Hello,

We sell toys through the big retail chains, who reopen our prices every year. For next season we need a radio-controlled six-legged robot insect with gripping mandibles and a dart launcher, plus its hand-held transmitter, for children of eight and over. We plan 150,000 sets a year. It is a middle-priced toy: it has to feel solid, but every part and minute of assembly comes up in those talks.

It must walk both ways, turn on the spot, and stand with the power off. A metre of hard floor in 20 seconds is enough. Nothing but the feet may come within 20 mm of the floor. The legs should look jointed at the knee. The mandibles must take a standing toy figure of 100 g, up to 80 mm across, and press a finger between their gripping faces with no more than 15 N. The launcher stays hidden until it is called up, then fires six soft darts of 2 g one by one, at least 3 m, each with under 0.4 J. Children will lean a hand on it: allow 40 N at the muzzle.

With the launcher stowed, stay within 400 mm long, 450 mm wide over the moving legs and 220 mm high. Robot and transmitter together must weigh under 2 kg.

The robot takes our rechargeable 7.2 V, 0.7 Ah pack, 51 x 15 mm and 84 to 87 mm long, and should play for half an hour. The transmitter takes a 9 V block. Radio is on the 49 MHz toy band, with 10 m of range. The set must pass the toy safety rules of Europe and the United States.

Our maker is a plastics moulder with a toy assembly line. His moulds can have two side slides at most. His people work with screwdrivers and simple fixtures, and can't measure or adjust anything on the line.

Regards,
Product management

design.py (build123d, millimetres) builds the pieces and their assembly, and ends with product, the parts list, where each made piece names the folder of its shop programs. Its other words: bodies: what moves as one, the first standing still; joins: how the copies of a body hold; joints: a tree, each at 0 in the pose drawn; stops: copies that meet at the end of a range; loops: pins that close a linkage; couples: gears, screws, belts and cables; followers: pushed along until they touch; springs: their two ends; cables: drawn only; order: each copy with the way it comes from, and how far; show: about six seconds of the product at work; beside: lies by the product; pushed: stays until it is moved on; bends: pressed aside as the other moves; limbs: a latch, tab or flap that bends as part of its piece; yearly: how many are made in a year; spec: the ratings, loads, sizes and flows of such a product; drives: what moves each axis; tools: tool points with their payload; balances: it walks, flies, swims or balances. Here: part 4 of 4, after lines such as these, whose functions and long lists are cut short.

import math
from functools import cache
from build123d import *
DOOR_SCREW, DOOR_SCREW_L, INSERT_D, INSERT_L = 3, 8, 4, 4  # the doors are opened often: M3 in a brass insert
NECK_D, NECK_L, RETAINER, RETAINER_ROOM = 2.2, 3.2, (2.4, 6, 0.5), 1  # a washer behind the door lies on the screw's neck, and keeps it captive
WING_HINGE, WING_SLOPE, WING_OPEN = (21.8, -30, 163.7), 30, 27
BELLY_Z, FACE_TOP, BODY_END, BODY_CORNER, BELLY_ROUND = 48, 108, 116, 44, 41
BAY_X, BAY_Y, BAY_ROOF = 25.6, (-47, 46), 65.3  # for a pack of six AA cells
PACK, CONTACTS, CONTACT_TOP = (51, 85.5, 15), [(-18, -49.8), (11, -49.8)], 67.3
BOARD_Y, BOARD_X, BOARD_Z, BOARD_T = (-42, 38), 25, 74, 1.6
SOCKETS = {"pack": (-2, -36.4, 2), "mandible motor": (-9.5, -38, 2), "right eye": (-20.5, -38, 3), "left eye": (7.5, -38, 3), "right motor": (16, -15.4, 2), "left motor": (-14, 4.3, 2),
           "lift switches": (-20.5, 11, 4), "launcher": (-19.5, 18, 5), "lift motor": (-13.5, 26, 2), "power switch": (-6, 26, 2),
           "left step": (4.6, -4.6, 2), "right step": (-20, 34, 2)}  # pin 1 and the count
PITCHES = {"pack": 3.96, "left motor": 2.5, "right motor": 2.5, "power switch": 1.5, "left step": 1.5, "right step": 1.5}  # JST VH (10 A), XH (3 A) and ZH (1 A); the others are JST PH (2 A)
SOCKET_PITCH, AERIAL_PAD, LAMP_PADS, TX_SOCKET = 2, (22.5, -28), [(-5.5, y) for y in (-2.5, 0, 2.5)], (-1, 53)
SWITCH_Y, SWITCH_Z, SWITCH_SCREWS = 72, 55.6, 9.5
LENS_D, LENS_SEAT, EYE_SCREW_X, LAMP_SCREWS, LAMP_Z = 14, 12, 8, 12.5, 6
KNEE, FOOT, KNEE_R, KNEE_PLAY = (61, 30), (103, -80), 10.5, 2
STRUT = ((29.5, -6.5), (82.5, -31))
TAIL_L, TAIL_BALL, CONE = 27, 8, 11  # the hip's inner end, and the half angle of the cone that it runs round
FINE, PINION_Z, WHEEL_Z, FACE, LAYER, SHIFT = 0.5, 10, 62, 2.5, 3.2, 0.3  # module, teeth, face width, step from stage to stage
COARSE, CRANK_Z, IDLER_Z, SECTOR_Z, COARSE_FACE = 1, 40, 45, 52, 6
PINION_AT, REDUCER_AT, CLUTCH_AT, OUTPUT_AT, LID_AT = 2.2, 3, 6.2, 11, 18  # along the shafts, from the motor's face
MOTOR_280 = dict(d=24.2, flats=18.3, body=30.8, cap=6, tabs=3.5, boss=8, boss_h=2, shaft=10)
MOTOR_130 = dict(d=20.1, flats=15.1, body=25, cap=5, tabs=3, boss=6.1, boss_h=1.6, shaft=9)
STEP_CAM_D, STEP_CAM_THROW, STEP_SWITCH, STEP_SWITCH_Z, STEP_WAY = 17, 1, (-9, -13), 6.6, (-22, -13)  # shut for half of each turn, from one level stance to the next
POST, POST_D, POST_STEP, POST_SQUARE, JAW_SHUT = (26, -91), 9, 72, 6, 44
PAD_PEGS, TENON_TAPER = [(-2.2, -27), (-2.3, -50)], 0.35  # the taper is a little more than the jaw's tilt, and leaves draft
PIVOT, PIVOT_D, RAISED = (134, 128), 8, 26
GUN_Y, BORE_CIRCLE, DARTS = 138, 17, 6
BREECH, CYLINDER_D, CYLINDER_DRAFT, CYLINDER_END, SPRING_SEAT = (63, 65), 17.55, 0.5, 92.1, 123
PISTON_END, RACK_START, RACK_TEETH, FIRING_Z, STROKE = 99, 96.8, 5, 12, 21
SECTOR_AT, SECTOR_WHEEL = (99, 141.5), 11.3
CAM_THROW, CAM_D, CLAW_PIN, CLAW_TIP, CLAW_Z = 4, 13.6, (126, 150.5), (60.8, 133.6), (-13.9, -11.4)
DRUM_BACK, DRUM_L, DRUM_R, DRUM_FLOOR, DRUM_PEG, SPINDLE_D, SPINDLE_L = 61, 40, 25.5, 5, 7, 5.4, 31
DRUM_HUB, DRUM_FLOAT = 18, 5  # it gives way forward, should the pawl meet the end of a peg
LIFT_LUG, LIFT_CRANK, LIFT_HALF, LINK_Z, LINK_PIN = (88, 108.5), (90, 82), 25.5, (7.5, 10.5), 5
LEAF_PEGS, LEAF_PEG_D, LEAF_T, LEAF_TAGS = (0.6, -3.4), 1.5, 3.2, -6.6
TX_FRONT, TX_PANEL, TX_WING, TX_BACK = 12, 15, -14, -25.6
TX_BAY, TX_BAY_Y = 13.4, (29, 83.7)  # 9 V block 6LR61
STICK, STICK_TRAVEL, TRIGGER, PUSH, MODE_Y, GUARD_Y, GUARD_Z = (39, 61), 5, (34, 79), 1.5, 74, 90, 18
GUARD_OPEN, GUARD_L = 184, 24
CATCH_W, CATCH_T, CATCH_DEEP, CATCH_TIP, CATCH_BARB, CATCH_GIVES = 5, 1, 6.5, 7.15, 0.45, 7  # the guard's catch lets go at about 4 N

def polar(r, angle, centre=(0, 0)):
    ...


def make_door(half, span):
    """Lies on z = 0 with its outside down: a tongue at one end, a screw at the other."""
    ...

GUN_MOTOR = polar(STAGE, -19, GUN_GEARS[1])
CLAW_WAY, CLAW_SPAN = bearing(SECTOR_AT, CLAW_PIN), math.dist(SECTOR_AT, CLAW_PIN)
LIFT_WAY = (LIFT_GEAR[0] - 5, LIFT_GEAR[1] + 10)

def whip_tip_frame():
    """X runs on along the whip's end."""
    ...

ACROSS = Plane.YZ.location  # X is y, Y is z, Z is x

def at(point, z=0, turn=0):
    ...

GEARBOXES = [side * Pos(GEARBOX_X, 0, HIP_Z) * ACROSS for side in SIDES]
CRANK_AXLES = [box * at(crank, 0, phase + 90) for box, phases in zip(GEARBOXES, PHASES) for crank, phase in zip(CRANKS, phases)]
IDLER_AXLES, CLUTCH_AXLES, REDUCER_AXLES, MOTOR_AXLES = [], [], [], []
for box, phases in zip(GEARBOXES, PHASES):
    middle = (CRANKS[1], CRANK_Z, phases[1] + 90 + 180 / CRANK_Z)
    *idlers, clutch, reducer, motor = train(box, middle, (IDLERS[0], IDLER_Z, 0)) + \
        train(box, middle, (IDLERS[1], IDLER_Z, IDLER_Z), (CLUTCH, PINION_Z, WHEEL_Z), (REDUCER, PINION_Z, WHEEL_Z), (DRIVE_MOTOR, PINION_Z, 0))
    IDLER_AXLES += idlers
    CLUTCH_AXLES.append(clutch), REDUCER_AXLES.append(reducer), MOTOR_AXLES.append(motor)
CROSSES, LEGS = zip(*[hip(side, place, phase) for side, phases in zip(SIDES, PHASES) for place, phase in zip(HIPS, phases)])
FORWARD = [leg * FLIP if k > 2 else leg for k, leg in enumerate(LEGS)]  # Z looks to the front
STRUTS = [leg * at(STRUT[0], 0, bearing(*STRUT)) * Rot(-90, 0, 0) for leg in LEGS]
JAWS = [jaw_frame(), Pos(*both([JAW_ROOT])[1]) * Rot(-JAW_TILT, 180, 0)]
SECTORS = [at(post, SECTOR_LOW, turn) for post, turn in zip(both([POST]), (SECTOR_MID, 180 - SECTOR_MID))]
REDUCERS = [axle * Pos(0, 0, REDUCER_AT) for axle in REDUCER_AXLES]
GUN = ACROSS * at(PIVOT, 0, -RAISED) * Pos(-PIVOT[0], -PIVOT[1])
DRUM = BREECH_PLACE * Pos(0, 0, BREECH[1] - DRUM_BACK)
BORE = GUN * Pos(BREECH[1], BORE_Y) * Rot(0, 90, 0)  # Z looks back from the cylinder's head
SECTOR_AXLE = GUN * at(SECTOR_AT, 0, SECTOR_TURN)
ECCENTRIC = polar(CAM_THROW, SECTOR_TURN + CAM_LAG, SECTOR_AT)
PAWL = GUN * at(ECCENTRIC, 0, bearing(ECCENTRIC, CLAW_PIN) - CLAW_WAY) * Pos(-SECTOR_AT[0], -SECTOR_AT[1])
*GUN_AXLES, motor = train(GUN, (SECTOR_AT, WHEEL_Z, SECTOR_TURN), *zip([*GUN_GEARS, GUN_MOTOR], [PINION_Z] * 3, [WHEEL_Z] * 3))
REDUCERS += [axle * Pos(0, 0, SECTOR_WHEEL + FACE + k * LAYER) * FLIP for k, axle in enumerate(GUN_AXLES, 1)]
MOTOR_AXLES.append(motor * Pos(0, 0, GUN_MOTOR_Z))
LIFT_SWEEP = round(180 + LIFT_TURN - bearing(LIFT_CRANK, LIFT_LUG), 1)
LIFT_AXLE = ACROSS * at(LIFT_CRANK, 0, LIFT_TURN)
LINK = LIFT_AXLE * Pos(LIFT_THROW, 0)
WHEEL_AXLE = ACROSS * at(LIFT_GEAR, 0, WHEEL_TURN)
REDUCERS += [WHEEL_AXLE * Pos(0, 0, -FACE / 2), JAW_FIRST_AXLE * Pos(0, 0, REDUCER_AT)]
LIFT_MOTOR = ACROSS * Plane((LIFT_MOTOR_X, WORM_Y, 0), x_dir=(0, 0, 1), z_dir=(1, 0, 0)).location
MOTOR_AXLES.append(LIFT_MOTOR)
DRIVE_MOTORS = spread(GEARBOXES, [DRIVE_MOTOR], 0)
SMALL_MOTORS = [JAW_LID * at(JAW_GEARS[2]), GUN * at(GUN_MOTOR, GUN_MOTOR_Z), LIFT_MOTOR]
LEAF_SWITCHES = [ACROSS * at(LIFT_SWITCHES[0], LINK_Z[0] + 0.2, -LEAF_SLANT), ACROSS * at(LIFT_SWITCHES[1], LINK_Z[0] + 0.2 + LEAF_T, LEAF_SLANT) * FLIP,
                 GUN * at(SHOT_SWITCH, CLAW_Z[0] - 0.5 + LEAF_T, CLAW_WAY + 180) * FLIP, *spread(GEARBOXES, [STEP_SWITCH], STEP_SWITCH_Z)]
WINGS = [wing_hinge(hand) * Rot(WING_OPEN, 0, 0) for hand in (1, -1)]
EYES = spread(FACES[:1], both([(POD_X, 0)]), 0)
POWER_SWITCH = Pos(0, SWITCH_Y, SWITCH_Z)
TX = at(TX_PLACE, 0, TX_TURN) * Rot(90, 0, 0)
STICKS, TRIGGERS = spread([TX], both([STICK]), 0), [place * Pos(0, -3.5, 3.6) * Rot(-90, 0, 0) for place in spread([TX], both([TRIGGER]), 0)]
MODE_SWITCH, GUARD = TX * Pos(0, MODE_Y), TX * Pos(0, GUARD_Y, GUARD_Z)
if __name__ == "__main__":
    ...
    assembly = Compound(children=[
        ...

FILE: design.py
        TX * Pos(0, 0, TX_BACK) * make_door(TX_BAY, TX_BAY_Y),  # Transmitter door-1
    ])


# ---- The product
def each(name, numbers):
    return [f"{name}-{k}" for k in (range(1, numbers + 1) if isinstance(numbers, int) else numbers)]


def spot(place, *point):
    return [round(v, 4) for v in (place * Pos(*point)).position]


def way(place, *direction):
    return [round(v, 6) for v in (place * Pos(*direction or (0, 0, 1))).position - place.position]


def made(material, finish, *names, **more):
    return {name: {"folder": name.lower().replace(" ", "_"), "material": material, "finish": finish, **more} for name in names}


def bought(sold_as, *names, **more):
    return {name: {"bought": sold_as, **more} for name in names}


def joint(name, on, place, kind="hinge", axis=(0, 0, 1), **more):
    return {"name": name, "type": kind, "on": on, "moves": name, "at": spot(place, 0, 0, 0), "axis": way(place, *axis), **more}


def geared(follows, drive, ratio, *between):
    return {"follows": follows, "drive": drive, "ratio": ratio, "between": list(between)}


def put(copies, side=None, travel=30, **more):
    return {"put": [copies] if isinstance(copies, str) else copies, **({"from": side, "travel": travel} if side else {}), **more}


def group(name, *steps):
    return {"group": name, "steps": list(steps)}


UP, DOWN, AHEAD, BEHIND, LEFT, RIGHT = [0, 0, 1], [0, 0, -1], [0, -1, 0], [0, 1, 0], [1, 0, 0], [-1, 0, 0]
BLUE, DARK, GREY, GREEN, SILVER = "#4668b0 plastic", "#3d3d42 plastic", "#929297 plastic", "#39472a plastic", "#b9babf paint"
YELLOW, BLACK, WHITE = "#d39a1c plastic", "#1b1b1d plastic", "#e9e6dc plastic"
SIDE_NAMES = ["left", "right"]
LEG_NAMES = ["left front", "left middle", "left rear", "right rear", "right middle", "right front"]
CRANK_GEARS = ["Corner crank gear-1", "Middle crank gear-1", "Corner crank gear-2", "Corner crank gear-3", "Middle crank gear-2", "Corner crank gear-4"]
STEP_UP = -WHEEL_Z / PINION_Z

pieces = {
    **made("ABS", GREEN, "Chassis", "Head shell", "Left launcher housing", "Right launcher housing", "Battery door", "Bay floor"),
    **made("ABS", BLUE, "Lower side shell", "Upper side shell", "Shoulder shell", "Deck", "Right grip", "Left grip"),
    **made("ABS", DARK, "Window backing", "Fairing", "Left wing cover", "Right wing cover", "Front knee cap", "Rear knee cap", "Tail nozzle", "Magazine", "Air cylinder", "Spring cap",
           "Gearbox case", "Gearbox cover", "Motor cap", "Mandible gear lid", "Left lift case", "Right lift case"),
    **made("ABS", GREY, "Thigh half A", "Thigh half B", "Shin half A", "Shin half B"),
    **made("ABS", SILVER, "Eye housing", "Stick knob", "Strap stud"),
    **made("PA6", YELLOW, "Left mandible arm", "Right mandible arm"),
    **made("ABS", YELLOW, "Jaw half A", "Jaw half B", "Switch guard", "Trigger"),
    **made("ABS", BLACK, "Transmitter front", "Transmitter back", "Transmitter door", "Whip tip"),
    **made("PC", "clear", "Eye lens"),
    **made("PA6", "#34477c plastic", "Strut"),
    **made("PA6", WHITE, "Sector gear", "Mandible sector", "Idler gear"),
    **made("PA6-GF30", BLACK, "Hip cross"),
    **made("acetal (POM)", DARK, "Front hip dome", "Rear hip dome"),
    **made("acetal (POM)", WHITE, "Corner crank gear", "Middle crank gear", "Clutch wheel", "Clutch pinion", "Reduction gear", "Motor pinion", "Piston", "Index cam", "Pawl",
           "Lift clutch wheel", "Lift crank", "Lift link"),
    **made("TPE", "#a9aaae plastic", "Mouth tube"),
    **made("TPE", BLACK, "Jaw pad"),
    **made("TPE", "#e6b414 plastic", "Dart tip"),
    **made("foam", BLACK, "Dart body", "Pack pad"),
    **made("spring steel", "spring steel", "Piston spring", "Magazine spring"),
    **made("spring steel", "nickel", "Whip aerial"),
    **made("FR4", "green plastic", "Receiver board", "Lamp board", "Transmitter board"),
    **bought("TAPPING 2.6x8", "Keel screw", "Side shell screw", "Shoulder screw", "Head screw", "Deck screw", "Eye screw", "Lamp screw", "Gearbox screw", "Gearbox foot screw",
             "Motor cap screw", "Knee screw", "Jaw screw", "Retaining screw", "Lid screw", "Launcher screw", "Lift case screw", "Lift foot screw", "Board screw", "Floor screw", "Grip screw"),
    **bought("TAPPING 2.6x12", "Fairing screw", "Transmitter screw"), **bought("TAPPING 2.6x16", "Hip screw"),
    **bought("TAPPING 2.2x6.5", "Switch screw", "Contact screw"), **bought("INSERT M3x4", "Door insert"),
    **bought("captive pan-head screw M3 x 8, cross recess, necked", "Door screw", finish="zinc steel", material="steel", grams=0.6,
             threads=[{"male": True, "d": DOOR_SCREW, "pitch": 0.5, "from": [0, 0, -NECK_L], "to": [0, 0, -DOOR_SCREW_L]}]),
    **bought("retaining washer for captive screws M3, 2.4 x 6 x 0.5", "Retaining washer", finish=WHITE, material="PA6", grams=0.02, flexible=True),
    **bought("ISO2338 3x18", "Idler pin"), **bought("ISO2338 2x18", "Gear pin"), **bought("ISO2338 2x22", "Long gear pin"), **bought("ISO2338 2x26", "Mandible gear pin"), **bought("ISO2338 2x40", "Sector pin"),
    **bought("coiled spring pin ISO 8751 2 x 22, light duty", "Guard pin", finish="spring steel", material="spring steel", grams=0.2),
    **bought("large washer ISO 7093 M3", "Washer", finish="zinc steel", material="steel", grams=0.35),
    **bought("battery contact, sprung leaf 6 x 0.25, nickel-plated, 5 A", "Pack contact", finish="chrome", material="phosphor bronze", grams=0.3, flexible=True),
    **bought("ORING 14x2", "Piston O-ring"),
    **bought("small brushed DC motor 280, 6 V, 9500 rpm, knurled shaft", "Drive motor", finish="zinc steel", material="steel", grams=41.5),
    **bought("small brushed DC motor 280, 6 V, 9500 rpm, knurled shaft", "Drive motor shaft", finish="steel", material="steel", grams=0.3),
    **bought("small brushed DC motor 130, 6 V, 12500 rpm, knurled shaft", "Small motor", finish="zinc steel", material="steel", grams=16.6),
    **bought("small brushed DC motor 130, 6 V, 12500 rpm, knurled shaft", "Small motor shaft", finish="steel", material="steel", grams=0.3),
    **bought("worm, module 0.5, one start, bore 2", "Worm", finish=WHITE, material="acetal (POM)", grams=0.5),
    **bought("leaf switch, 0.5 A", "Leaf switch", finish=BLACK, material="phosphor bronze", grams=0.2, flexible=True),
    **bought("slide switch with detent, 12 V 5 A", "Power switch", finish="zinc steel", material="steel", grams=1.8),
    **bought("slide switch with detent, 12 V 5 A", "Power switch lever", finish=BLACK, material="PA6", grams=0.2),
    **bought("slide switch, sprung to its middle, 50 mA", "Stick switch", finish="zinc steel", material="steel", grams=1.6),
    **bought("slide switch, sprung to its middle, 50 mA", "Stick lever", finish=BLACK, material="PA6", grams=0.2),
    **bought("push switch 7 x 7, sprung, 50 mA", "Push switch", finish=BLACK, material="PA6", grams=0.5),
    **bought("push switch 7 x 7, sprung, 50 mA", "Push switch plunger", finish=WHITE, material="acetal (POM)", grams=0.1),
    **bought("push switch 7 x 7, latching, lit red, 50 mA", "Mode switch", finish=BLACK, material="PA6", grams=0.5),
    **bought("push switch 7 x 7, latching, lit red, 50 mA", "Mode switch plunger", finish="#c0281e plastic", material="acetal (POM)", grams=0.1),
    **bought("NiCd battery pack, six AA cells, 7.2 V 0.7 Ah", "Battery pack", finish=BLACK, material="PVC", grams=150),  # its two contact plates aren't drawn
    **bought("alkaline block 6LR61 with snap connector, 9 V 0.55 Ah", "Block battery", finish=BLACK, material="steel", grams=45),
}
# All gears, hubs and pivots are greased, and run straight in the mouldings: the grease is no piece
bodies, joins, joints, stops, loops, couples, order = {"body": ["Chassis-1"]}, [], [], [], [], [], []

# Legs: the crank carries the hip's tail round; the strut holds the knee
for k, (name, leg, swing) in enumerate(zip(LEG_NAMES, LEGS, CROSSES), 1):
    front, rear, cross, thigh_a, thigh_b, shin_a, shin_b, strut, *knee = (f"{piece}-{k}" for piece in (
        "Front hip dome", "Rear hip dome", "Hip cross", "Thigh half A", "Thigh half B", "Shin half A", "Shin half B", "Strut", "Front knee cap", "Rear knee cap", "Knee screw"))
    screws, near, ahead, behind = each("Hip screw", (2 * k - 1, 2 * k)), way(leg), way(FORWARD[k - 1]), way(FORWARD[k - 1], 0, 0, -1)
    bodies |= {f"{name} crank": [CRANK_GEARS[k - 1]], f"{name} swing": [cross], f"{name} lift": [front, rear, thigh_a, thigh_b, *knee, *screws],
               f"{name} knee": [shin_a, shin_b], f"{name} strut": [strut]}
    joins.append([shin_a, shin_b, "weld"])  # ultrasonic; the ridge that melts into the seam is left out
    joints += [joint(f"{name} crank", "body", CRANK_AXLES[k - 1] * Pos(0, 0, OUTPUT_AT)), joint(f"{name} swing", "body", swing), joint(f"{name} lift", f"{name} swing", leg),
               joint(f"{name} knee", f"{name} lift", leg * at(KNEE), range=[-KNEE_PLAY, 0], holds_by="load"), joint(f"{name} strut", f"{name} lift", leg * at(STRUT[0]))]
    stops.append({"joint": f"{name} knee", "at": 0, "between": [strut, shin_a]})
    loops += [{"between": [f"{name} crank", f"{name} lift"], "type": "slot", "at": spot(leg, -TAIL_L, 0, 0), "axis": near, "along": way(CRANK_AXLES[k - 1])},
              {"between": [f"{name} knee", f"{name} strut"], "type": "slot", "at": spot(leg, *STRUT[1], 0), "axis": near, "along": way(STRUTS[k - 1], 1, 0, 0)}]
    under, over = (rear, front) if k <= 3 else (front, rear)
    order.append(group(f"{name} leg", put(under), put(thigh_b, near), put(cross, near), put(shin_b, near), put(strut, near), put(shin_a, near), put(thigh_a, near),
                       put(over, near), put(screws, ahead), put(knee[0], ahead), put(knee[1], behind), put(knee[2], behind)))

# Pods: each leg stands on its post in the lower shell, and the upper one shuts all three in
for k, name in enumerate(SIDE_NAMES, 1):
    order.append(group(f"{name} pod", put(f"Lower side shell-{k}"), *[put(f"@{leg} leg", UP, 60) for leg in LEG_NAMES[3 * k - 3:3 * k]],
                       put(f"Upper side shell-{k}", UP, 80), put(each("Side shell screw", range(4 * k - 3, 4 * k + 1)), DOWN, 50)))

# Motors with their pinions
MOTORS = [[f"{kind}-{k}", f"{kind} shaft-{k}"] for kind, count in (("Drive motor", 2), ("Small motor", 3)) for k in range(1, count + 1)]
for name, on, motor, axle, gear in zip(["left", "right", "mandible", "firing", "lift"], ["body"] * 3 + ["launcher", "body"], MOTORS, MOTOR_AXLES, each("Motor pinion", 4) + ["Worm-1"]):
    bodies[f"{name} motor"] = [motor[1], gear]
    joins.append([gear, motor[1], "press"])
    joints.append(joint(f"{name} motor", on, axle))
    lid = [put("Mandible gear lid-1", DOWN)] if name == "mandible" else []
    order.append(group(f"{name} motor", put(motor), *lid, put(gear, way(axle))))

# Reduction gear and slip clutch of both side drives and of the mandibles
for k, name in enumerate(["left", "right", "mandible"], 1):
    bodies |= {f"{name} clutch": [f"Clutch wheel-{k}", f"Clutch pinion-{k}"], f"{name} reduction": [f"Reduction gear-{k}"]}
    joints += [joint(f"{name} clutch", "body", CLUTCH_AXLES[k - 1] * Pos(0, 0, OUTPUT_AT)), joint(f"{name} reduction", "body", REDUCERS[k - 1])]
    couples.append(geared(f"{name} reduction", f"{name} clutch", STEP_UP, f"Reduction gear-{k}", f"Clutch wheel-{k}"))

# Side gearboxes: the cranks go in over the fixture's three setting pins, and stay on them until the pod is on
for k, (name, box) in enumerate(zip(SIDE_NAMES, GEARBOXES), 1):
    pair, out, back, case = (2 * k - 1, 2 * k), way(box), way(box, 0, 0, -1), f"Gearbox case-{k}"
    legs, cranks = LEG_NAMES[3 * k - 3:3 * k], CRANK_GEARS[3 * k - 3:3 * k]
    for n, corner in zip(pair, (0, 2)):
        bodies[f"{legs[corner]} idler"] = [f"Idler gear-{n}"]
        joints.append(joint(f"{legs[corner]} idler", "body", IDLER_AXLES[n - 1] * Pos(0, 0, OUTPUT_AT)))
        couples += [geared(f"{legs[corner]} idler", f"{legs[1]} crank", -CRANK_Z / IDLER_Z, f"Idler gear-{n}", cranks[1]),
                    geared(f"{legs[corner]} crank", f"{legs[corner]} idler", -IDLER_Z / CRANK_Z, cranks[corner], f"Idler gear-{n}")]
    couples += [geared(f"{name} clutch", f"{legs[2]} idler", -IDLER_Z / PINION_Z, f"Clutch pinion-{k}", f"Idler gear-{pair[1]}"),
                geared(f"{name} motor", f"{name} reduction", STEP_UP, f"Motor pinion-{k}", f"Reduction gear-{k}")]
    pins, switch = [*each("Idler pin", pair), f"Gear pin-{k}", f"Long gear pin-{k}"], f"Leaf switch-{k + 3}"
    joins += [*[[pin, case, "press"] for pin in pins], [switch, case, "glue"]]
    order.append(group(f"{name} gearbox", put(case), put(pins, out), put(switch, out), put(f"@{name} motor", back, 45), put(f"Motor cap-{k}", back, 40), put(each("Motor cap screw", pair), back),
                       put(f"Reduction gear-{k}", out), put(f"Clutch wheel-{k}", out), put(f"Clutch pinion-{k}", out), put(each("Idler gear", pair), out), put(cranks, out),
                       put(f"Gearbox cover-{k}", out), put(each("Gearbox screw", range(4 * k - 3, 4 * k + 1)), out)))

# Mandibles
ARMS = ["Left mandible arm-1", "Right mandible arm-1"]

for k, (name, hand) in enumerate(zip(SIDE_NAMES, (1, -1)), 1):
    jaw, up = [f"Jaw half A-{k}", f"Jaw half B-{k}", f"Jaw pad-{k}", f"Jaw screw-{k}"], way(JAWS[k - 1])
    bodies[f"{name} mandible"] = [ARMS[k - 1], *jaw, f"Mandible sector-{k}", f"Washer-{k}", f"Retaining screw-{k}"]
    joints.append(joint(f"{name} mandible", "body", SECTORS[k - 1], range=sorted([0, -hand * JAW_SHUT])))
    stops.append({"joint": f"{name} mandible", "at": 0, "between": [f"Mandible sector-{k}", "Chassis-1"]})
    order.append(group(f"{name} mandible", put(jaw[1]), put(ARMS[k - 1], up, 60), put(jaw[2], up), put(jaw[0], up), put(jaw[3], up)))
bodies["first mandible gear"] = ["Reduction gear-7"]
joints.append(joint("first mandible gear", "body", REDUCERS[6]))
couples += [geared("right mandible", "left mandible", -1, "Mandible sector-2", "Mandible sector-1"),
            geared("mandible clutch", "left mandible", SECTOR_Z / PINION_Z, "Clutch pinion-3", "Mandible sector-1"),
            geared("first mandible gear", "mandible reduction", STEP_UP, "Reduction gear-7", "Reduction gear-3"),
            geared("mandible motor", "first mandible gear", STEP_UP, "Motor pinion-3", "Reduction gear-7")]

# Launcher, lift and wing covers
DARTS_ALL = each("Dart body", DARTS) + each("Dart tip", DARTS)
bodies |= {"launcher": ["Left launcher housing-1", "Right launcher housing-1", *each("Launcher screw", 2), "Air cylinder-1", "Spring cap-1", "Sector pin-1", *each("Long gear pin", (3, 4)),
                        "Small motor-2", "Leaf switch-3", "Magazine spring-1", *each("Washer", (3, 4)), *each("Retaining screw", (3, 4)), "Piston spring-1"],
           "fire": ["Sector gear-1", "Index cam-1"], "piston": ["Piston-1", "Piston O-ring-1"], "pawl": ["Pawl-1"], "magazine": ["Magazine-1", *DARTS_ALL],
           "first firing gear": ["Reduction gear-4"], "second firing gear": ["Reduction gear-5"], "worm wheel": ["Reduction gear-6"],
           "lift": ["Lift crank-1", "Lift clutch wheel-1"],
           "link": ["Lift link-1"], "left wing": ["Left wing cover-1"], "right wing": ["Right wing cover-1"]}
joints += [joint("launcher", "body", ACROSS * at(PIVOT), range=[0, RAISED]), joint("lift", "body", LIFT_AXLE, range=[-LIFT_SWEEP, 0]),
           joint("link", "lift", LINK * Pos(0, 0, LINK_Z[0])), joint("worm wheel", "body", WHEEL_AXLE),
           joint("fire", "launcher", SECTOR_AXLE), joint("pawl", "fire", GUN * at(ECCENTRIC, CLAW_Z[1])),
           joint("first firing gear", "launcher", GUN_AXLES[0] * Pos(0, 0, SECTOR_WHEEL)), joint("second firing gear", "launcher", GUN_AXLES[1] * Pos(0, 0, SECTOR_WHEEL + LAYER)),
           joint("piston", "launcher", BORE, "slide", range=[0, STROKE]), joint("magazine", "launcher", DRUM, "turn-slide", range=[0, DRUM_FLOAT], holds_by=["Magazine-1", "Air cylinder-1"]),
           *[joint(f"{name} wing", "body", wing, axis=(1, 0, 0), range=[-WING_OPEN, 0]) for name, wing in zip(SIDE_NAMES, WINGS)]]
loops += [{"between": ["link", "launcher"], "at": spot(GUN, *LIFT_LUG, LINK_Z[0]), "axis": LEFT},
          {"between": ["pawl", "launcher"], "type": "slot", "at": spot(GUN, *CLAW_PIN, CLAW_Z[1]), "axis": LEFT, "along": way(PAWL, *polar(1, CLAW_WAY), 0)}]
couples += [geared("worm wheel", "lift", STEP_UP, "Reduction gear-6", "Lift clutch wheel-1"), geared("lift motor", "worm wheel", WHEEL_Z, "Worm-1", "Reduction gear-6"),
            geared("first firing gear", "fire", STEP_UP, "Reduction gear-4", "Sector gear-1"), geared("second firing gear", "first firing gear", STEP_UP, "Reduction gear-5", "Reduction gear-4"),
            geared("firing motor", "second firing gear", STEP_UP, "Motor pinion-4", "Reduction gear-5")]
stops.append({"joint": "piston", "at": 0, "between": ["Piston-1", "Air cylinder-1"]})
joins += [*[[pin, "Right launcher housing-1", "press"] for pin in ["Sector pin-1", *each("Long gear pin", (3, 4))]], ["Leaf switch-3", "Right launcher housing-1", "glue"],
          ["Spring cap-1", "Air cylinder-1", "weld"],  # ultrasonic, in a nest that holds the spring down
          *[[pin, "Chassis-1", "press"] for pin in each("Mandible gear pin", 2)], *[[tube, "Chassis-1", "snap"] for tube in each("Mouth tube", 2)],
          ["Gear pin-3", "Right lift case-1", "press"], *[[switch, "Left lift case-1", "glue"] for switch in each("Leaf switch", 2)],
          *[[body, "Magazine-1", "press"] for body in DARTS_ALL[:DARTS]], *[[tip, body, "glue"] for body, tip in zip(DARTS_ALL, DARTS_ALL[DARTS:])],  # the darts' foam only sticks until the air drives them out
          *[[lens, "Eye housing-1", "glue"] for lens in each("Eye lens", 2)], *[[nozzle, "Eye housing-2", "glue"] for nozzle in each("Tail nozzle", 2)]]

# Switches and the transmitter's controls
stops += [{"joint": "guard", "at": end, "between": ["Switch guard-1", "Transmitter front-1"]} for end in (0, GUARD_OPEN)]
bodies |= {"power": ["Power switch lever-1"], "guard": ["Switch guard-1"], "mode": ["Mode switch plunger-1"]}
joints += [joint("power", "body", POWER_SWITCH, "slide", (1, 0, 0), range=[-5, 0], holds_by=["Power switch lever-1", "Power switch-1"]),
           joint("guard", "body", GUARD, axis=(-1, 0, 0), range=[0, GUARD_OPEN], holds_by=["Switch guard-1", "Transmitter front-1"], after={"guard catch": CATCH_GIVES}),
           joint("mode", "body", MODE_SWITCH, "slide", range=[-PUSH, 0], holds_by=["Mode switch plunger-1", "Mode switch-1"], after={"guard catch": CATCH_GIVES, "guard": GUARD_OPEN})]
for k, name in enumerate(SIDE_NAMES[::-1], 1):
    bodies |= {f"{name} stick": [f"Stick lever-{k}", f"Stick knob-{k}"], f"{name} trigger": [f"Trigger-{k}"], f"{name} plunger": [f"Push switch plunger-{k}"]}
    joints += [joint(f"{name} stick", "body", STICKS[k - 1], "slide", (0, 1, 0), range=[-STICK_TRAVEL, STICK_TRAVEL], holds_by="hand"),
               joint(f"{name} trigger", "body", TRIGGERS[k - 1], "slide", range=[-PUSH, 0], holds_by="hand"), joint(f"{name} plunger", "body", TRIGGERS[k - 1], "slide", range=[-PUSH, 0])]
    stops += [{"joint": f"{name} trigger", "at": end, "between": [f"Trigger-{k}", "Transmitter back-1"]} for end in (-PUSH, 0)]
    joins.append([f"Stick knob-{k}", f"Stick lever-{k}", "press"])
joins += [*[[part, "Transmitter board-1", "solder"] for part in each("Stick switch", 2) + each("Push switch", 2) + ["Mode switch-1", "Whip aerial-1"]],
          ["Whip tip-1", "Whip aerial-1", "overmould"], ["Guard pin-1", "Transmitter front-1", "press"], ["Strap stud-1", "Transmitter front-1", "glue"]]
joins += [["Door insert-1", "Chassis-1", "press"], ["Door insert-2", "Transmitter back-1", "press"]]  # knurled, and sunk in hot
joins += [[f"Retaining washer-{k}", f"Door screw-{k}", "snap"] for k in (1, 2)] + [["Pack pad-1", "Chassis-1", "glue"]]

MUZZLE, THUMBS, PALMS = way(DRUM), way(TX), way(TX, 0, 0, -1)
order += [
    group("eyes", put("Eye housing-1"), put(each("Eye lens", 2), BEHIND), put(each("Lamp board", 2), BEHIND), put(each("Lamp screw", 4), BEHIND)),
    group("tail", put("Eye housing-2"), put(each("Tail nozzle", 2), AHEAD, 40)),
    group("piston", put("Piston-1"), put("Piston O-ring-1", in_place="opened")),
    group("cylinder", put("Air cylinder-1"), put("@piston", way(BORE), 70), put("Piston spring-1", way(BORE), 70), put("Spring cap-1", way(BORE), 50)),
    *[group(f"dart {k}", put(f"Dart body-{k}"), put(f"Dart tip-{k}", MUZZLE)) for k in range(1, DARTS + 1)],
    group("launcher", put("Right launcher housing-1"), put(["Sector pin-1", *each("Long gear pin", (3, 4))], LEFT, 60), put("Leaf switch-3", LEFT, 50), put("Index cam-1", LEFT, 50),
          put("Pawl-1", LEFT, 50), put("@firing motor", LEFT, 50), put("@cylinder", LEFT, 60), put("Sector gear-1", LEFT), put("Reduction gear-4", LEFT), put("Reduction gear-5", LEFT),
          put("Left launcher housing-1", LEFT, 50), put(each("Launcher screw", 2), RIGHT, 50),
          put("Magazine-1", MUZZLE, 60), put("Magazine spring-1", MUZZLE, 50), put("Washer-3", MUZZLE, 50), put("Retaining screw-3", MUZZLE, 50),
          put([f"@dart {k}" for k in range(1, DARTS + 1)], MUZZLE, 50)),
    group("lift cover", put("Left lift case-1"), put(each("Leaf switch", 2), RIGHT)),
    group("lift", put("Right lift case-1"), put("Gear pin-3", LEFT, 40), put("@lift motor", LEFT), put("Reduction gear-6", LEFT), put("Lift clutch wheel-1", LEFT), put("Lift crank-1", LEFT, 40), put("@launcher", LEFT, 70),
          put("Lift link-1", LEFT, 40), put("Washer-4", LEFT, 40), put("Retaining screw-4", LEFT, 40), put("@lift cover", LEFT, 50), put(each("Lift case screw", 2), LEFT, 50)),
    group("deck", put("Deck-1"), put(["Left wing cover-1", "Right wing cover-1"], UP, 60), put("Fairing-1", [0, -1, 0.3], 80), put(each("Fairing screw", 2), DOWN)),
    put("Chassis-1"), put("Door insert-1", DOWN), put(each("Pack contact", 2), UP, 70), put(each("Contact screw", 2), UP, 70), put("@eyes", AHEAD), put(each("Eye screw", (1, 2)), BEHIND, 12), put("@tail", BEHIND), put(each("Eye screw", (3, 4)), AHEAD, 12), put(each("Mouth tube", 2), AHEAD),
    put(["Power switch-1", "Power switch lever-1"], UP, 70), put(each("Switch screw", 2), UP, 70),
    put("Receiver board-1", UP, 80), put(each("Board screw", 2), UP, 80),
    put(["@left gearbox", "@right gearbox"], UP, 80), put(each("Gearbox foot screw", 4), UP, 80),
    put("@left pod", LEFT, 50), put("@right pod", RIGHT, 50), put(each("Keel screw", 4), DOWN),
    put(each("Window backing", 2), UP, 60), put(each("Shoulder shell", 2), UP, 60), put(each("Shoulder screw", 6), UP, 40),
    put(["@left mandible", "@right mandible"], DOWN, 60), put("Mandible sector-1", UP, 80), put("Mandible sector-2", UP, 80), put(each("Washer", 2), UP, 80),
    put(each("Retaining screw", 2), UP, 80), put(each("Mandible gear pin", 2), UP, 90),
    put("Clutch pinion-3", UP, 80), put("Clutch wheel-3", UP, 80), put("Reduction gear-3", UP, 80), put("Reduction gear-7", UP, 80), put("@mandible motor", UP, 70), put(each("Lid screw", 4), UP, 70),
    put("Head shell-1", UP, 60), put(each("Head screw", 2), UP, 60),
    put("@lift", UP, 110), put(each("Lift foot screw", 4), UP, 150), put("Bay floor-1", path=[[0, 0, 37], [0, -26, 0], [0, 0, 80]]), put(each("Floor screw", 2), UP, 60),
    put("@deck", UP, 110), put(each("Deck screw", 3), UP),
    put("Pack pad-1", DOWN), put("Battery pack-1", DOWN), put("Retaining washer-1", DOWN), put("Battery door-1", DOWN, turn={"at": [0, BAY_Y[0] - 1, BELLY_Z], "axis": RIGHT, "angle": 80}), put("Door screw-1", DOWN),
    group("whip", put("Whip aerial-1"), put("Whip tip-1", way(TX * whip_tip_frame(), 1, 0, 0))),
    group("transmitter board", put("Transmitter board-1"), *[put([f"Stick switch-{k}", f"Stick lever-{k}"], THUMBS) for k in (1, 2)],
          *[put([f"Push switch-{k}", f"Push switch plunger-{k}"], THUMBS) for k in (1, 2)], put(["Mode switch-1", "Mode switch plunger-1"], THUMBS),
          put("@whip", THUMBS)),
    group("transmitter", put("Transmitter back-1"), put("Door insert-2", PALMS), put(each("Trigger", 2), THUMBS), put("@transmitter board", THUMBS), put("Transmitter front-1", THUMBS), put(each("Transmitter screw", 4), PALMS, 40),
          put(["Right grip-1", "Left grip-1"], PALMS, 50), put(each("Grip screw", 4), PALMS), put(each("Stick knob", 2), THUMBS), put("Strap stud-1", THUMBS),
          put("Switch guard-1", THUMBS), put("Guard pin-1", way(TX, 1, 0, 0), 80), put("Block battery-1", PALMS), put("Retaining washer-2", PALMS),
          put("Transmitter door-1", PALMS, turn={"at": spot(TX, 0, TX_BAY_Y[0] - 1, TX_BACK), "axis": way(TX, -1, 0, 0), "angle": 80}),
          put("Door screw-2", PALMS)),
    put("@transmitter", UP),
]


def loom(socket, d, colours, across, route, ends, first=1):
    """Wires that lie side by side from a socket of the receiver board, from its pin first on, to their terminals; a point on the launcher comes with its name."""
    (x, y, _), pitch, count = SOCKETS[socket], PITCHES.get(socket, SOCKET_PITCH), len(colours)
    wires = []
    for k, (colour, tail) in enumerate(zip(colours, ends)):
        pin, aside = Vector(x + (first - 1 + k) * pitch, y, BOARD_Z + BOARD_T), Vector(across) * (k - (count - 1) / 2) * (d + 0.4)
        points = [pin, pin + Vector(0, 0, PLUG_HIGH[pitch]), *[(p[0], Vector(p[1]) + aside) if p[0] == "launcher" else Vector(p) + aside for p in route], *tail]
        through = [[p[0], list(p[1])] if isinstance(p, tuple) and p[0] == "launcher" else ["body", list(p)] for p in points]
        wires.append({"d": d, "finish": f"{colour} plastic", "through": [through[0] + [UP], through[1] + [UP], *through[2:]]})
    return wires


def aboard(*point):
    return "launcher", spot(GUN, *point)


def tags(switch, out, *before):
    """The ends of both wires to a leaf switch; they come from the side that out names."""
    return [[*[Vector(p) + Vector(0, y / 2, 0) for p in before], spot(switch, LEAF_TAGS + out[0], y, 1.6 + out[1]), spot(switch, LEAF_TAGS, y, 1.6)] for y in (-1.4, 1.4)]


def step_loom(k, *route):
    return loom(f"{SIDE_NAMES[k]} step", SIGNAL, ["white"] * 2, UP, [*route, spot(GEARBOXES[k], *STEP_WAY, -3), spot(GEARBOXES[k], *STEP_WAY, 3)], tags(LEAF_SWITCHES[3 + k], (-3.4, -0.6)))


POWER, SIGNAL, TWIN = 1.3, 0.8, ["red", "black"]  # wires of 0.33 and 0.08 mm2
PLUG_HIGH = {3.96: 16.5, 2.5: 9.8, 2: 8, 1.5: 5.6}  # by the pitch
TAG_280, TAG_130 = [[s * size["d"] / 3 for s in (-1, 1)] for size in (MOTOR_280, MOTOR_130)]
cables = [
    *loom("pack", POWER, TWIN, LEFT, [], [[(s * 3.5, -40, 96.5), (s * 7, -44, 92), (x + 4 - s, y + 4, 79), (x + 5.5, y + 0.5, 72), (x + 5.5, y, CONTACT_TOP + 0.25)] for s, (x, y) in zip((-1, 1), CONTACTS)]),
    *loom("power switch", SIGNAL, ["red"] * 2, LEFT, [(-5, 29.5, 87.5), (-9, 36, 85), (-17, 42, 79), (-26, 48, 71), (-29.5, 53, 64.5), (-24, 56, 60.8)],
          [[(x - 8, y, 61), (x, SWITCH_Y - 0.2, SWITCH_Z + 6.4)] for x, y in ((-4.7, 66), (0, 63))]),
    *loom("left motor", POWER, TWIN, LEFT, [(-11, 7, 91)], [[spot(DRIVE_MOTORS[0], x, -1, -39.5), spot(DRIVE_MOTORS[0], x, 0, -34.3)] for x in TAG_280]),
    *loom("right motor", POWER, TWIN, LEFT, [], [[spot(DRIVE_MOTORS[1], x * 0.6, -4, -46), spot(DRIVE_MOTORS[1], x, -0.5, -39), spot(DRIVE_MOTORS[1], x, 0, -34.3)] for x in TAG_280]),
    *step_loom(0, (8, -6, 89), (18, -9, 90), (26, -17, 83)), *step_loom(1, (-19.5, 31, 87.5), (-23, 25.5, 86), (-26.5, 22.5, 80.5)),
    *loom("mandible motor", 1, TWIN, LEFT, [(-9.5, -40, 93), (-9.5, -46, 102), (-9, -56, 110), (-8, -65, 120)], [[spot(SMALL_MOTORS[0], x, -6, -26.5), spot(SMALL_MOTORS[0], x, -1, -27)] for x in TAG_130]),
    *loom("lift motor", 1, TWIN, LEFT, [], [[(-12, 27.5, 93), spot(LIFT_MOTOR, TAG_130[0] - 0.2, 0, -27.8)], [(-8, 29, 91), (0, 31, 96.5), spot(LIFT_MOTOR, TAG_130[1] - 0.2, 0, -27.9)]]),
    *loom("launcher", 1, TWIN, LEFT, [(-13, 22, 96), (-13, 29.5, 105.5), (-12.5, 31, 110.5), (-12.5, 36, 112), (-12, 50, 111.6), (-10, 80, 111.8), (-6, 97, 113), aboard(108, 115, -3), aboard(113, 119.6, -4), aboard(127, 125, -11)],
          [[aboard(135, 129, -15), aboard(GUN_MOTOR[0] + TAG_130[0] - 0.2, GUN_MOTOR[1] - 0.6, -15.6)],
           [aboard(136, 130.8, -16.4), aboard(150, 131.6, -17.2), aboard(GUN_MOTOR[0] + TAG_130[1] - 0.2, GUN_MOTOR[1] + 0.6, -16)]], first=4),  # firing motor
    *loom("launcher", SIGNAL, ["white"] * 2, LEFT, [(-18.5, 22, 96), (-17, 29.5, 105.5), (-16.5, 31, 110.5), (-16.5, 36, 112), (-16, 50, 111.6), (-14, 80, 111.8), (-9, 101, 113),
                                                      aboard(114, 115, -3), aboard(119, 121, -2), aboard(125, 134, -2), aboard(135, 142, -3.5)],
          [[("launcher", p) for p in tail] for tail in tags(LEAF_SWITCHES[2], (0, -5))]),  # shot switch
    *loom("lift switches", SIGNAL, ["white", "grey"] * 2, UP, [(-11, 14, 89), (-3, 21, 90), (0, 30, 88), (6, 37, 86), (22, 44, 85), (29.5, 55, 88), (29.5, 64, 91.5), (LIFT_HALF - 1, *LIFT_WAY), (19, 66, 91.5)],
          tags(LEAF_SWITCHES[1], (-4, -1), (14, 64.5, 85), (12, 65, 76)) + tags(LEAF_SWITCHES[0], (-4, 2))),
    *loom("left eye", SIGNAL, ["red", "orange", "black"], UP, [(10, -41, 93), (11, -50, 102), (13, -64, 109), (17, -78, 112), (24, -90, 112), (33.4, -99.5, 113.6), (42, -108, 111)],
          [[spot(EYES[0], *pad, -2), spot(EYES[0], *pad, LAMP_Z - BOARD_T)] for pad in LAMP_PADS]),
    *loom("right eye", SIGNAL, ["red", "orange", "black"], UP, [(-19.5, -42, 93), (-23, -50, 101.5), (-29.8, -68, 104), (-29, -88, 110), (-33.4, -99.5, 113.6), (-47, -109, 111)],
          [[spot(EYES[1], *pad, -2), spot(EYES[1], *pad, LAMP_Z - BOARD_T)] for pad in LAMP_PADS]),
    {"d": SIGNAL, "finish": "white plastic", "through": [["body", [*AERIAL_PAD, BOARD_Z + BOARD_T], UP],  # the aerial, which ends free in front of the bulkhead
                                                         *[["body", p] for p in ([24, -34, 96], [27, -43, 108], [27, -43, 135], [0, -43, 145], [-27, -43, 135], [-29, -43, 115])]]},
    *[{"d": 1, "finish": f"{colour} plastic", "through": [["body", spot(TX, *p)] for p in
       [(x, TX_BAY_Y[1] - 51.9, TX_BACK + 11), (x, 27.6, -10), (x, 28, 0), (x, 38, 7), (pin, 49, 9.5), (pin, TX_SOCKET[1], 5), (pin, TX_SOCKET[1], 0)]]}
      for colour, x, pin in zip(TWIN, (-3.5, 3.5), (TX_SOCKET[0], TX_SOCKET[0] + SOCKET_PITCH))],
]

product = {
    "name": "Radio-controlled six-legged walking toy robot with dart launcher",
    "yearly": 150000,
    "pieces": pieces, "bodies": bodies, "joins": joins, "joints": joints, "stops": stops, "loops": loops, "couples": couples, "order": order,
    "followers": [{"joint": "piston", "between": ["Piston-1", "Sector gear-1"], "toward": -1}, {"joint": "magazine.turn", "between": ["Magazine-1", "Pawl-1"], "pushed": True},
                  {"joint": "magazine.slide", "between": ["Magazine-1", "Air cylinder-1"], "toward": -1},
                  {"joint": "left wing", "between": ["Left wing cover-1", "Left launcher housing-1"], "toward": -1},
                  {"joint": "right wing", "between": ["Right wing cover-1", "Right launcher housing-1"], "toward": -1},
                  *[{"joint": f"{name} plunger", "between": [f"Push switch plunger-{k}", f"Trigger-{k}"], "toward": 1} for k, name in enumerate(SIDE_NAMES[::-1], 1)]],
    "limbs": [{"name": "guard catch", "of": "Switch guard-1", "box": [[-CATCH_W / 2 - 0.3, -GUARD_L - 1, -CATCH_DEEP - 3], [CATCH_W / 2 + 0.3, 1.5 - GUARD_L, 0.4]],
               "at": spot(GUARD, 0, CATCH_T / 2 - GUARD_L, 0.4), "axis": way(GUARD, 1, 0, 0), "range": [0, CATCH_GIVES]}],
    "bends": [["Leaf switch-1", "Lift link-1"], ["Leaf switch-2", "Lift link-1"], ["Leaf switch-3", "Pawl-1"], ["Leaf switch-4", "Middle crank gear-1"], ["Leaf switch-5", "Middle crank gear-2"]],
    "springs": [{"copy": "Piston spring-1", "from": ["piston", spot(BORE, 0, 0, 2.1)], "to": ["launcher", spot(BORE, 0, 0, SPRING_SEAT - BREECH[1])]},
                {"copy": "Magazine spring-1", "from": ["magazine", spot(DRUM, 0, 0, DRUM_HUB)], "to": ["launcher", spot(DRUM, 0, 0, SPINDLE_L)]}],
    # Rails: 7.2 V from the pack, through a plug of 10 A, a resettable fuse of 3 A and a MOSFET that the power switch turns on, to all motor drivers; 5 V, 50 mA from a regulator to radio and controller; 9 V, 25 mA in the transmitter.
    # Left, right, lift and mandible motor: an H-bridge each (3 A, 3 A, 1 A and 1 A stalled). Firing motor: a MOSFET (1 A). Each has its own resettable fuse and pair of wires.
    # Only plugs with the same pin-out fit each other's sockets: XH for the drive motors, two-way PH for lift and mandible motor, ZH for single switches, and one five-way PH for firing motor and shot switch.
    # Two step switches: inputs of the controller, which slows the side that leads until the sides run half a turn apart, and stops both on a level stance.
    # The mandibles are driven shut or open until their clutch slips, and are then switched off: their gearing holds them. At each of its switches the lift is braked by a reverse pulse; without one it stops after two seconds.
    # The bridges are cross-coupled and have no braking state: the controller never sets both inputs of one, which would short the pack.
    # Two lift switches and the shot switch: inputs of the controller. Both eyes: two outputs, amber and red. There is no stop button: all motors stop when the signal ends.
    "cables": cables,
    "drives": [{"joint": "left middle crank", "by": MOTORS[0], "rated": 0.22, "peak": 0.7, "speed": 320},  # 154 : 1; but for the launcher's, each peak is where a clutch slips
               {"joint": "right middle crank", "by": MOTORS[1], "rated": 0.22, "peak": 0.7, "speed": 320},
               {"joint": "left mandible", "by": MOTORS[2], "rated": 0.56, "peak": 0.8, "speed": 55},  # 1240 : 1
               {"joint": "fire", "by": MOTORS[3], "rated": 0.12, "peak": 0.6, "speed": 280},  # 238 : 1
               {"joint": "lift", "by": MOTORS[4], "rated": 0.07, "peak": 0.09, "speed": 180}],  # 384 : 1
    "tools": [{"on": "Magazine-1", "at": spot(DRUM, 0, BORE_CIRCLE, DRUM_L), "payload_kg": 0.012},  # a load of six darts
              {"on": "Jaw pad-1", "at": spot(JAWS[0], PAD_PEGS[1][0] - 6, PAD_PEGS[1][1], 0), "payload_kg": 0.1}],
    "balances": True,
    "beside": ["Transmitter front-1"],
    "show": [{"move": {"left middle crank": 720, "right middle crank": -720}, "seconds": 2.3, "steady": True},
             {"move": {"left mandible": -JAW_SHUT}, "seconds": 0.9}, {"move": {"left mandible": 0}, "seconds": 0.9},
             {"light": True, "move": {"fire": -720}, "seconds": 2.6, "steady": True}, {"move": {"lift": -LIFT_SWEEP}, "seconds": 1.1}, {"move": {"lift": 0}, "seconds": 1.1}],
    "spec": {"grams": 1700, "volts": 7.2, "watts": 8},
}
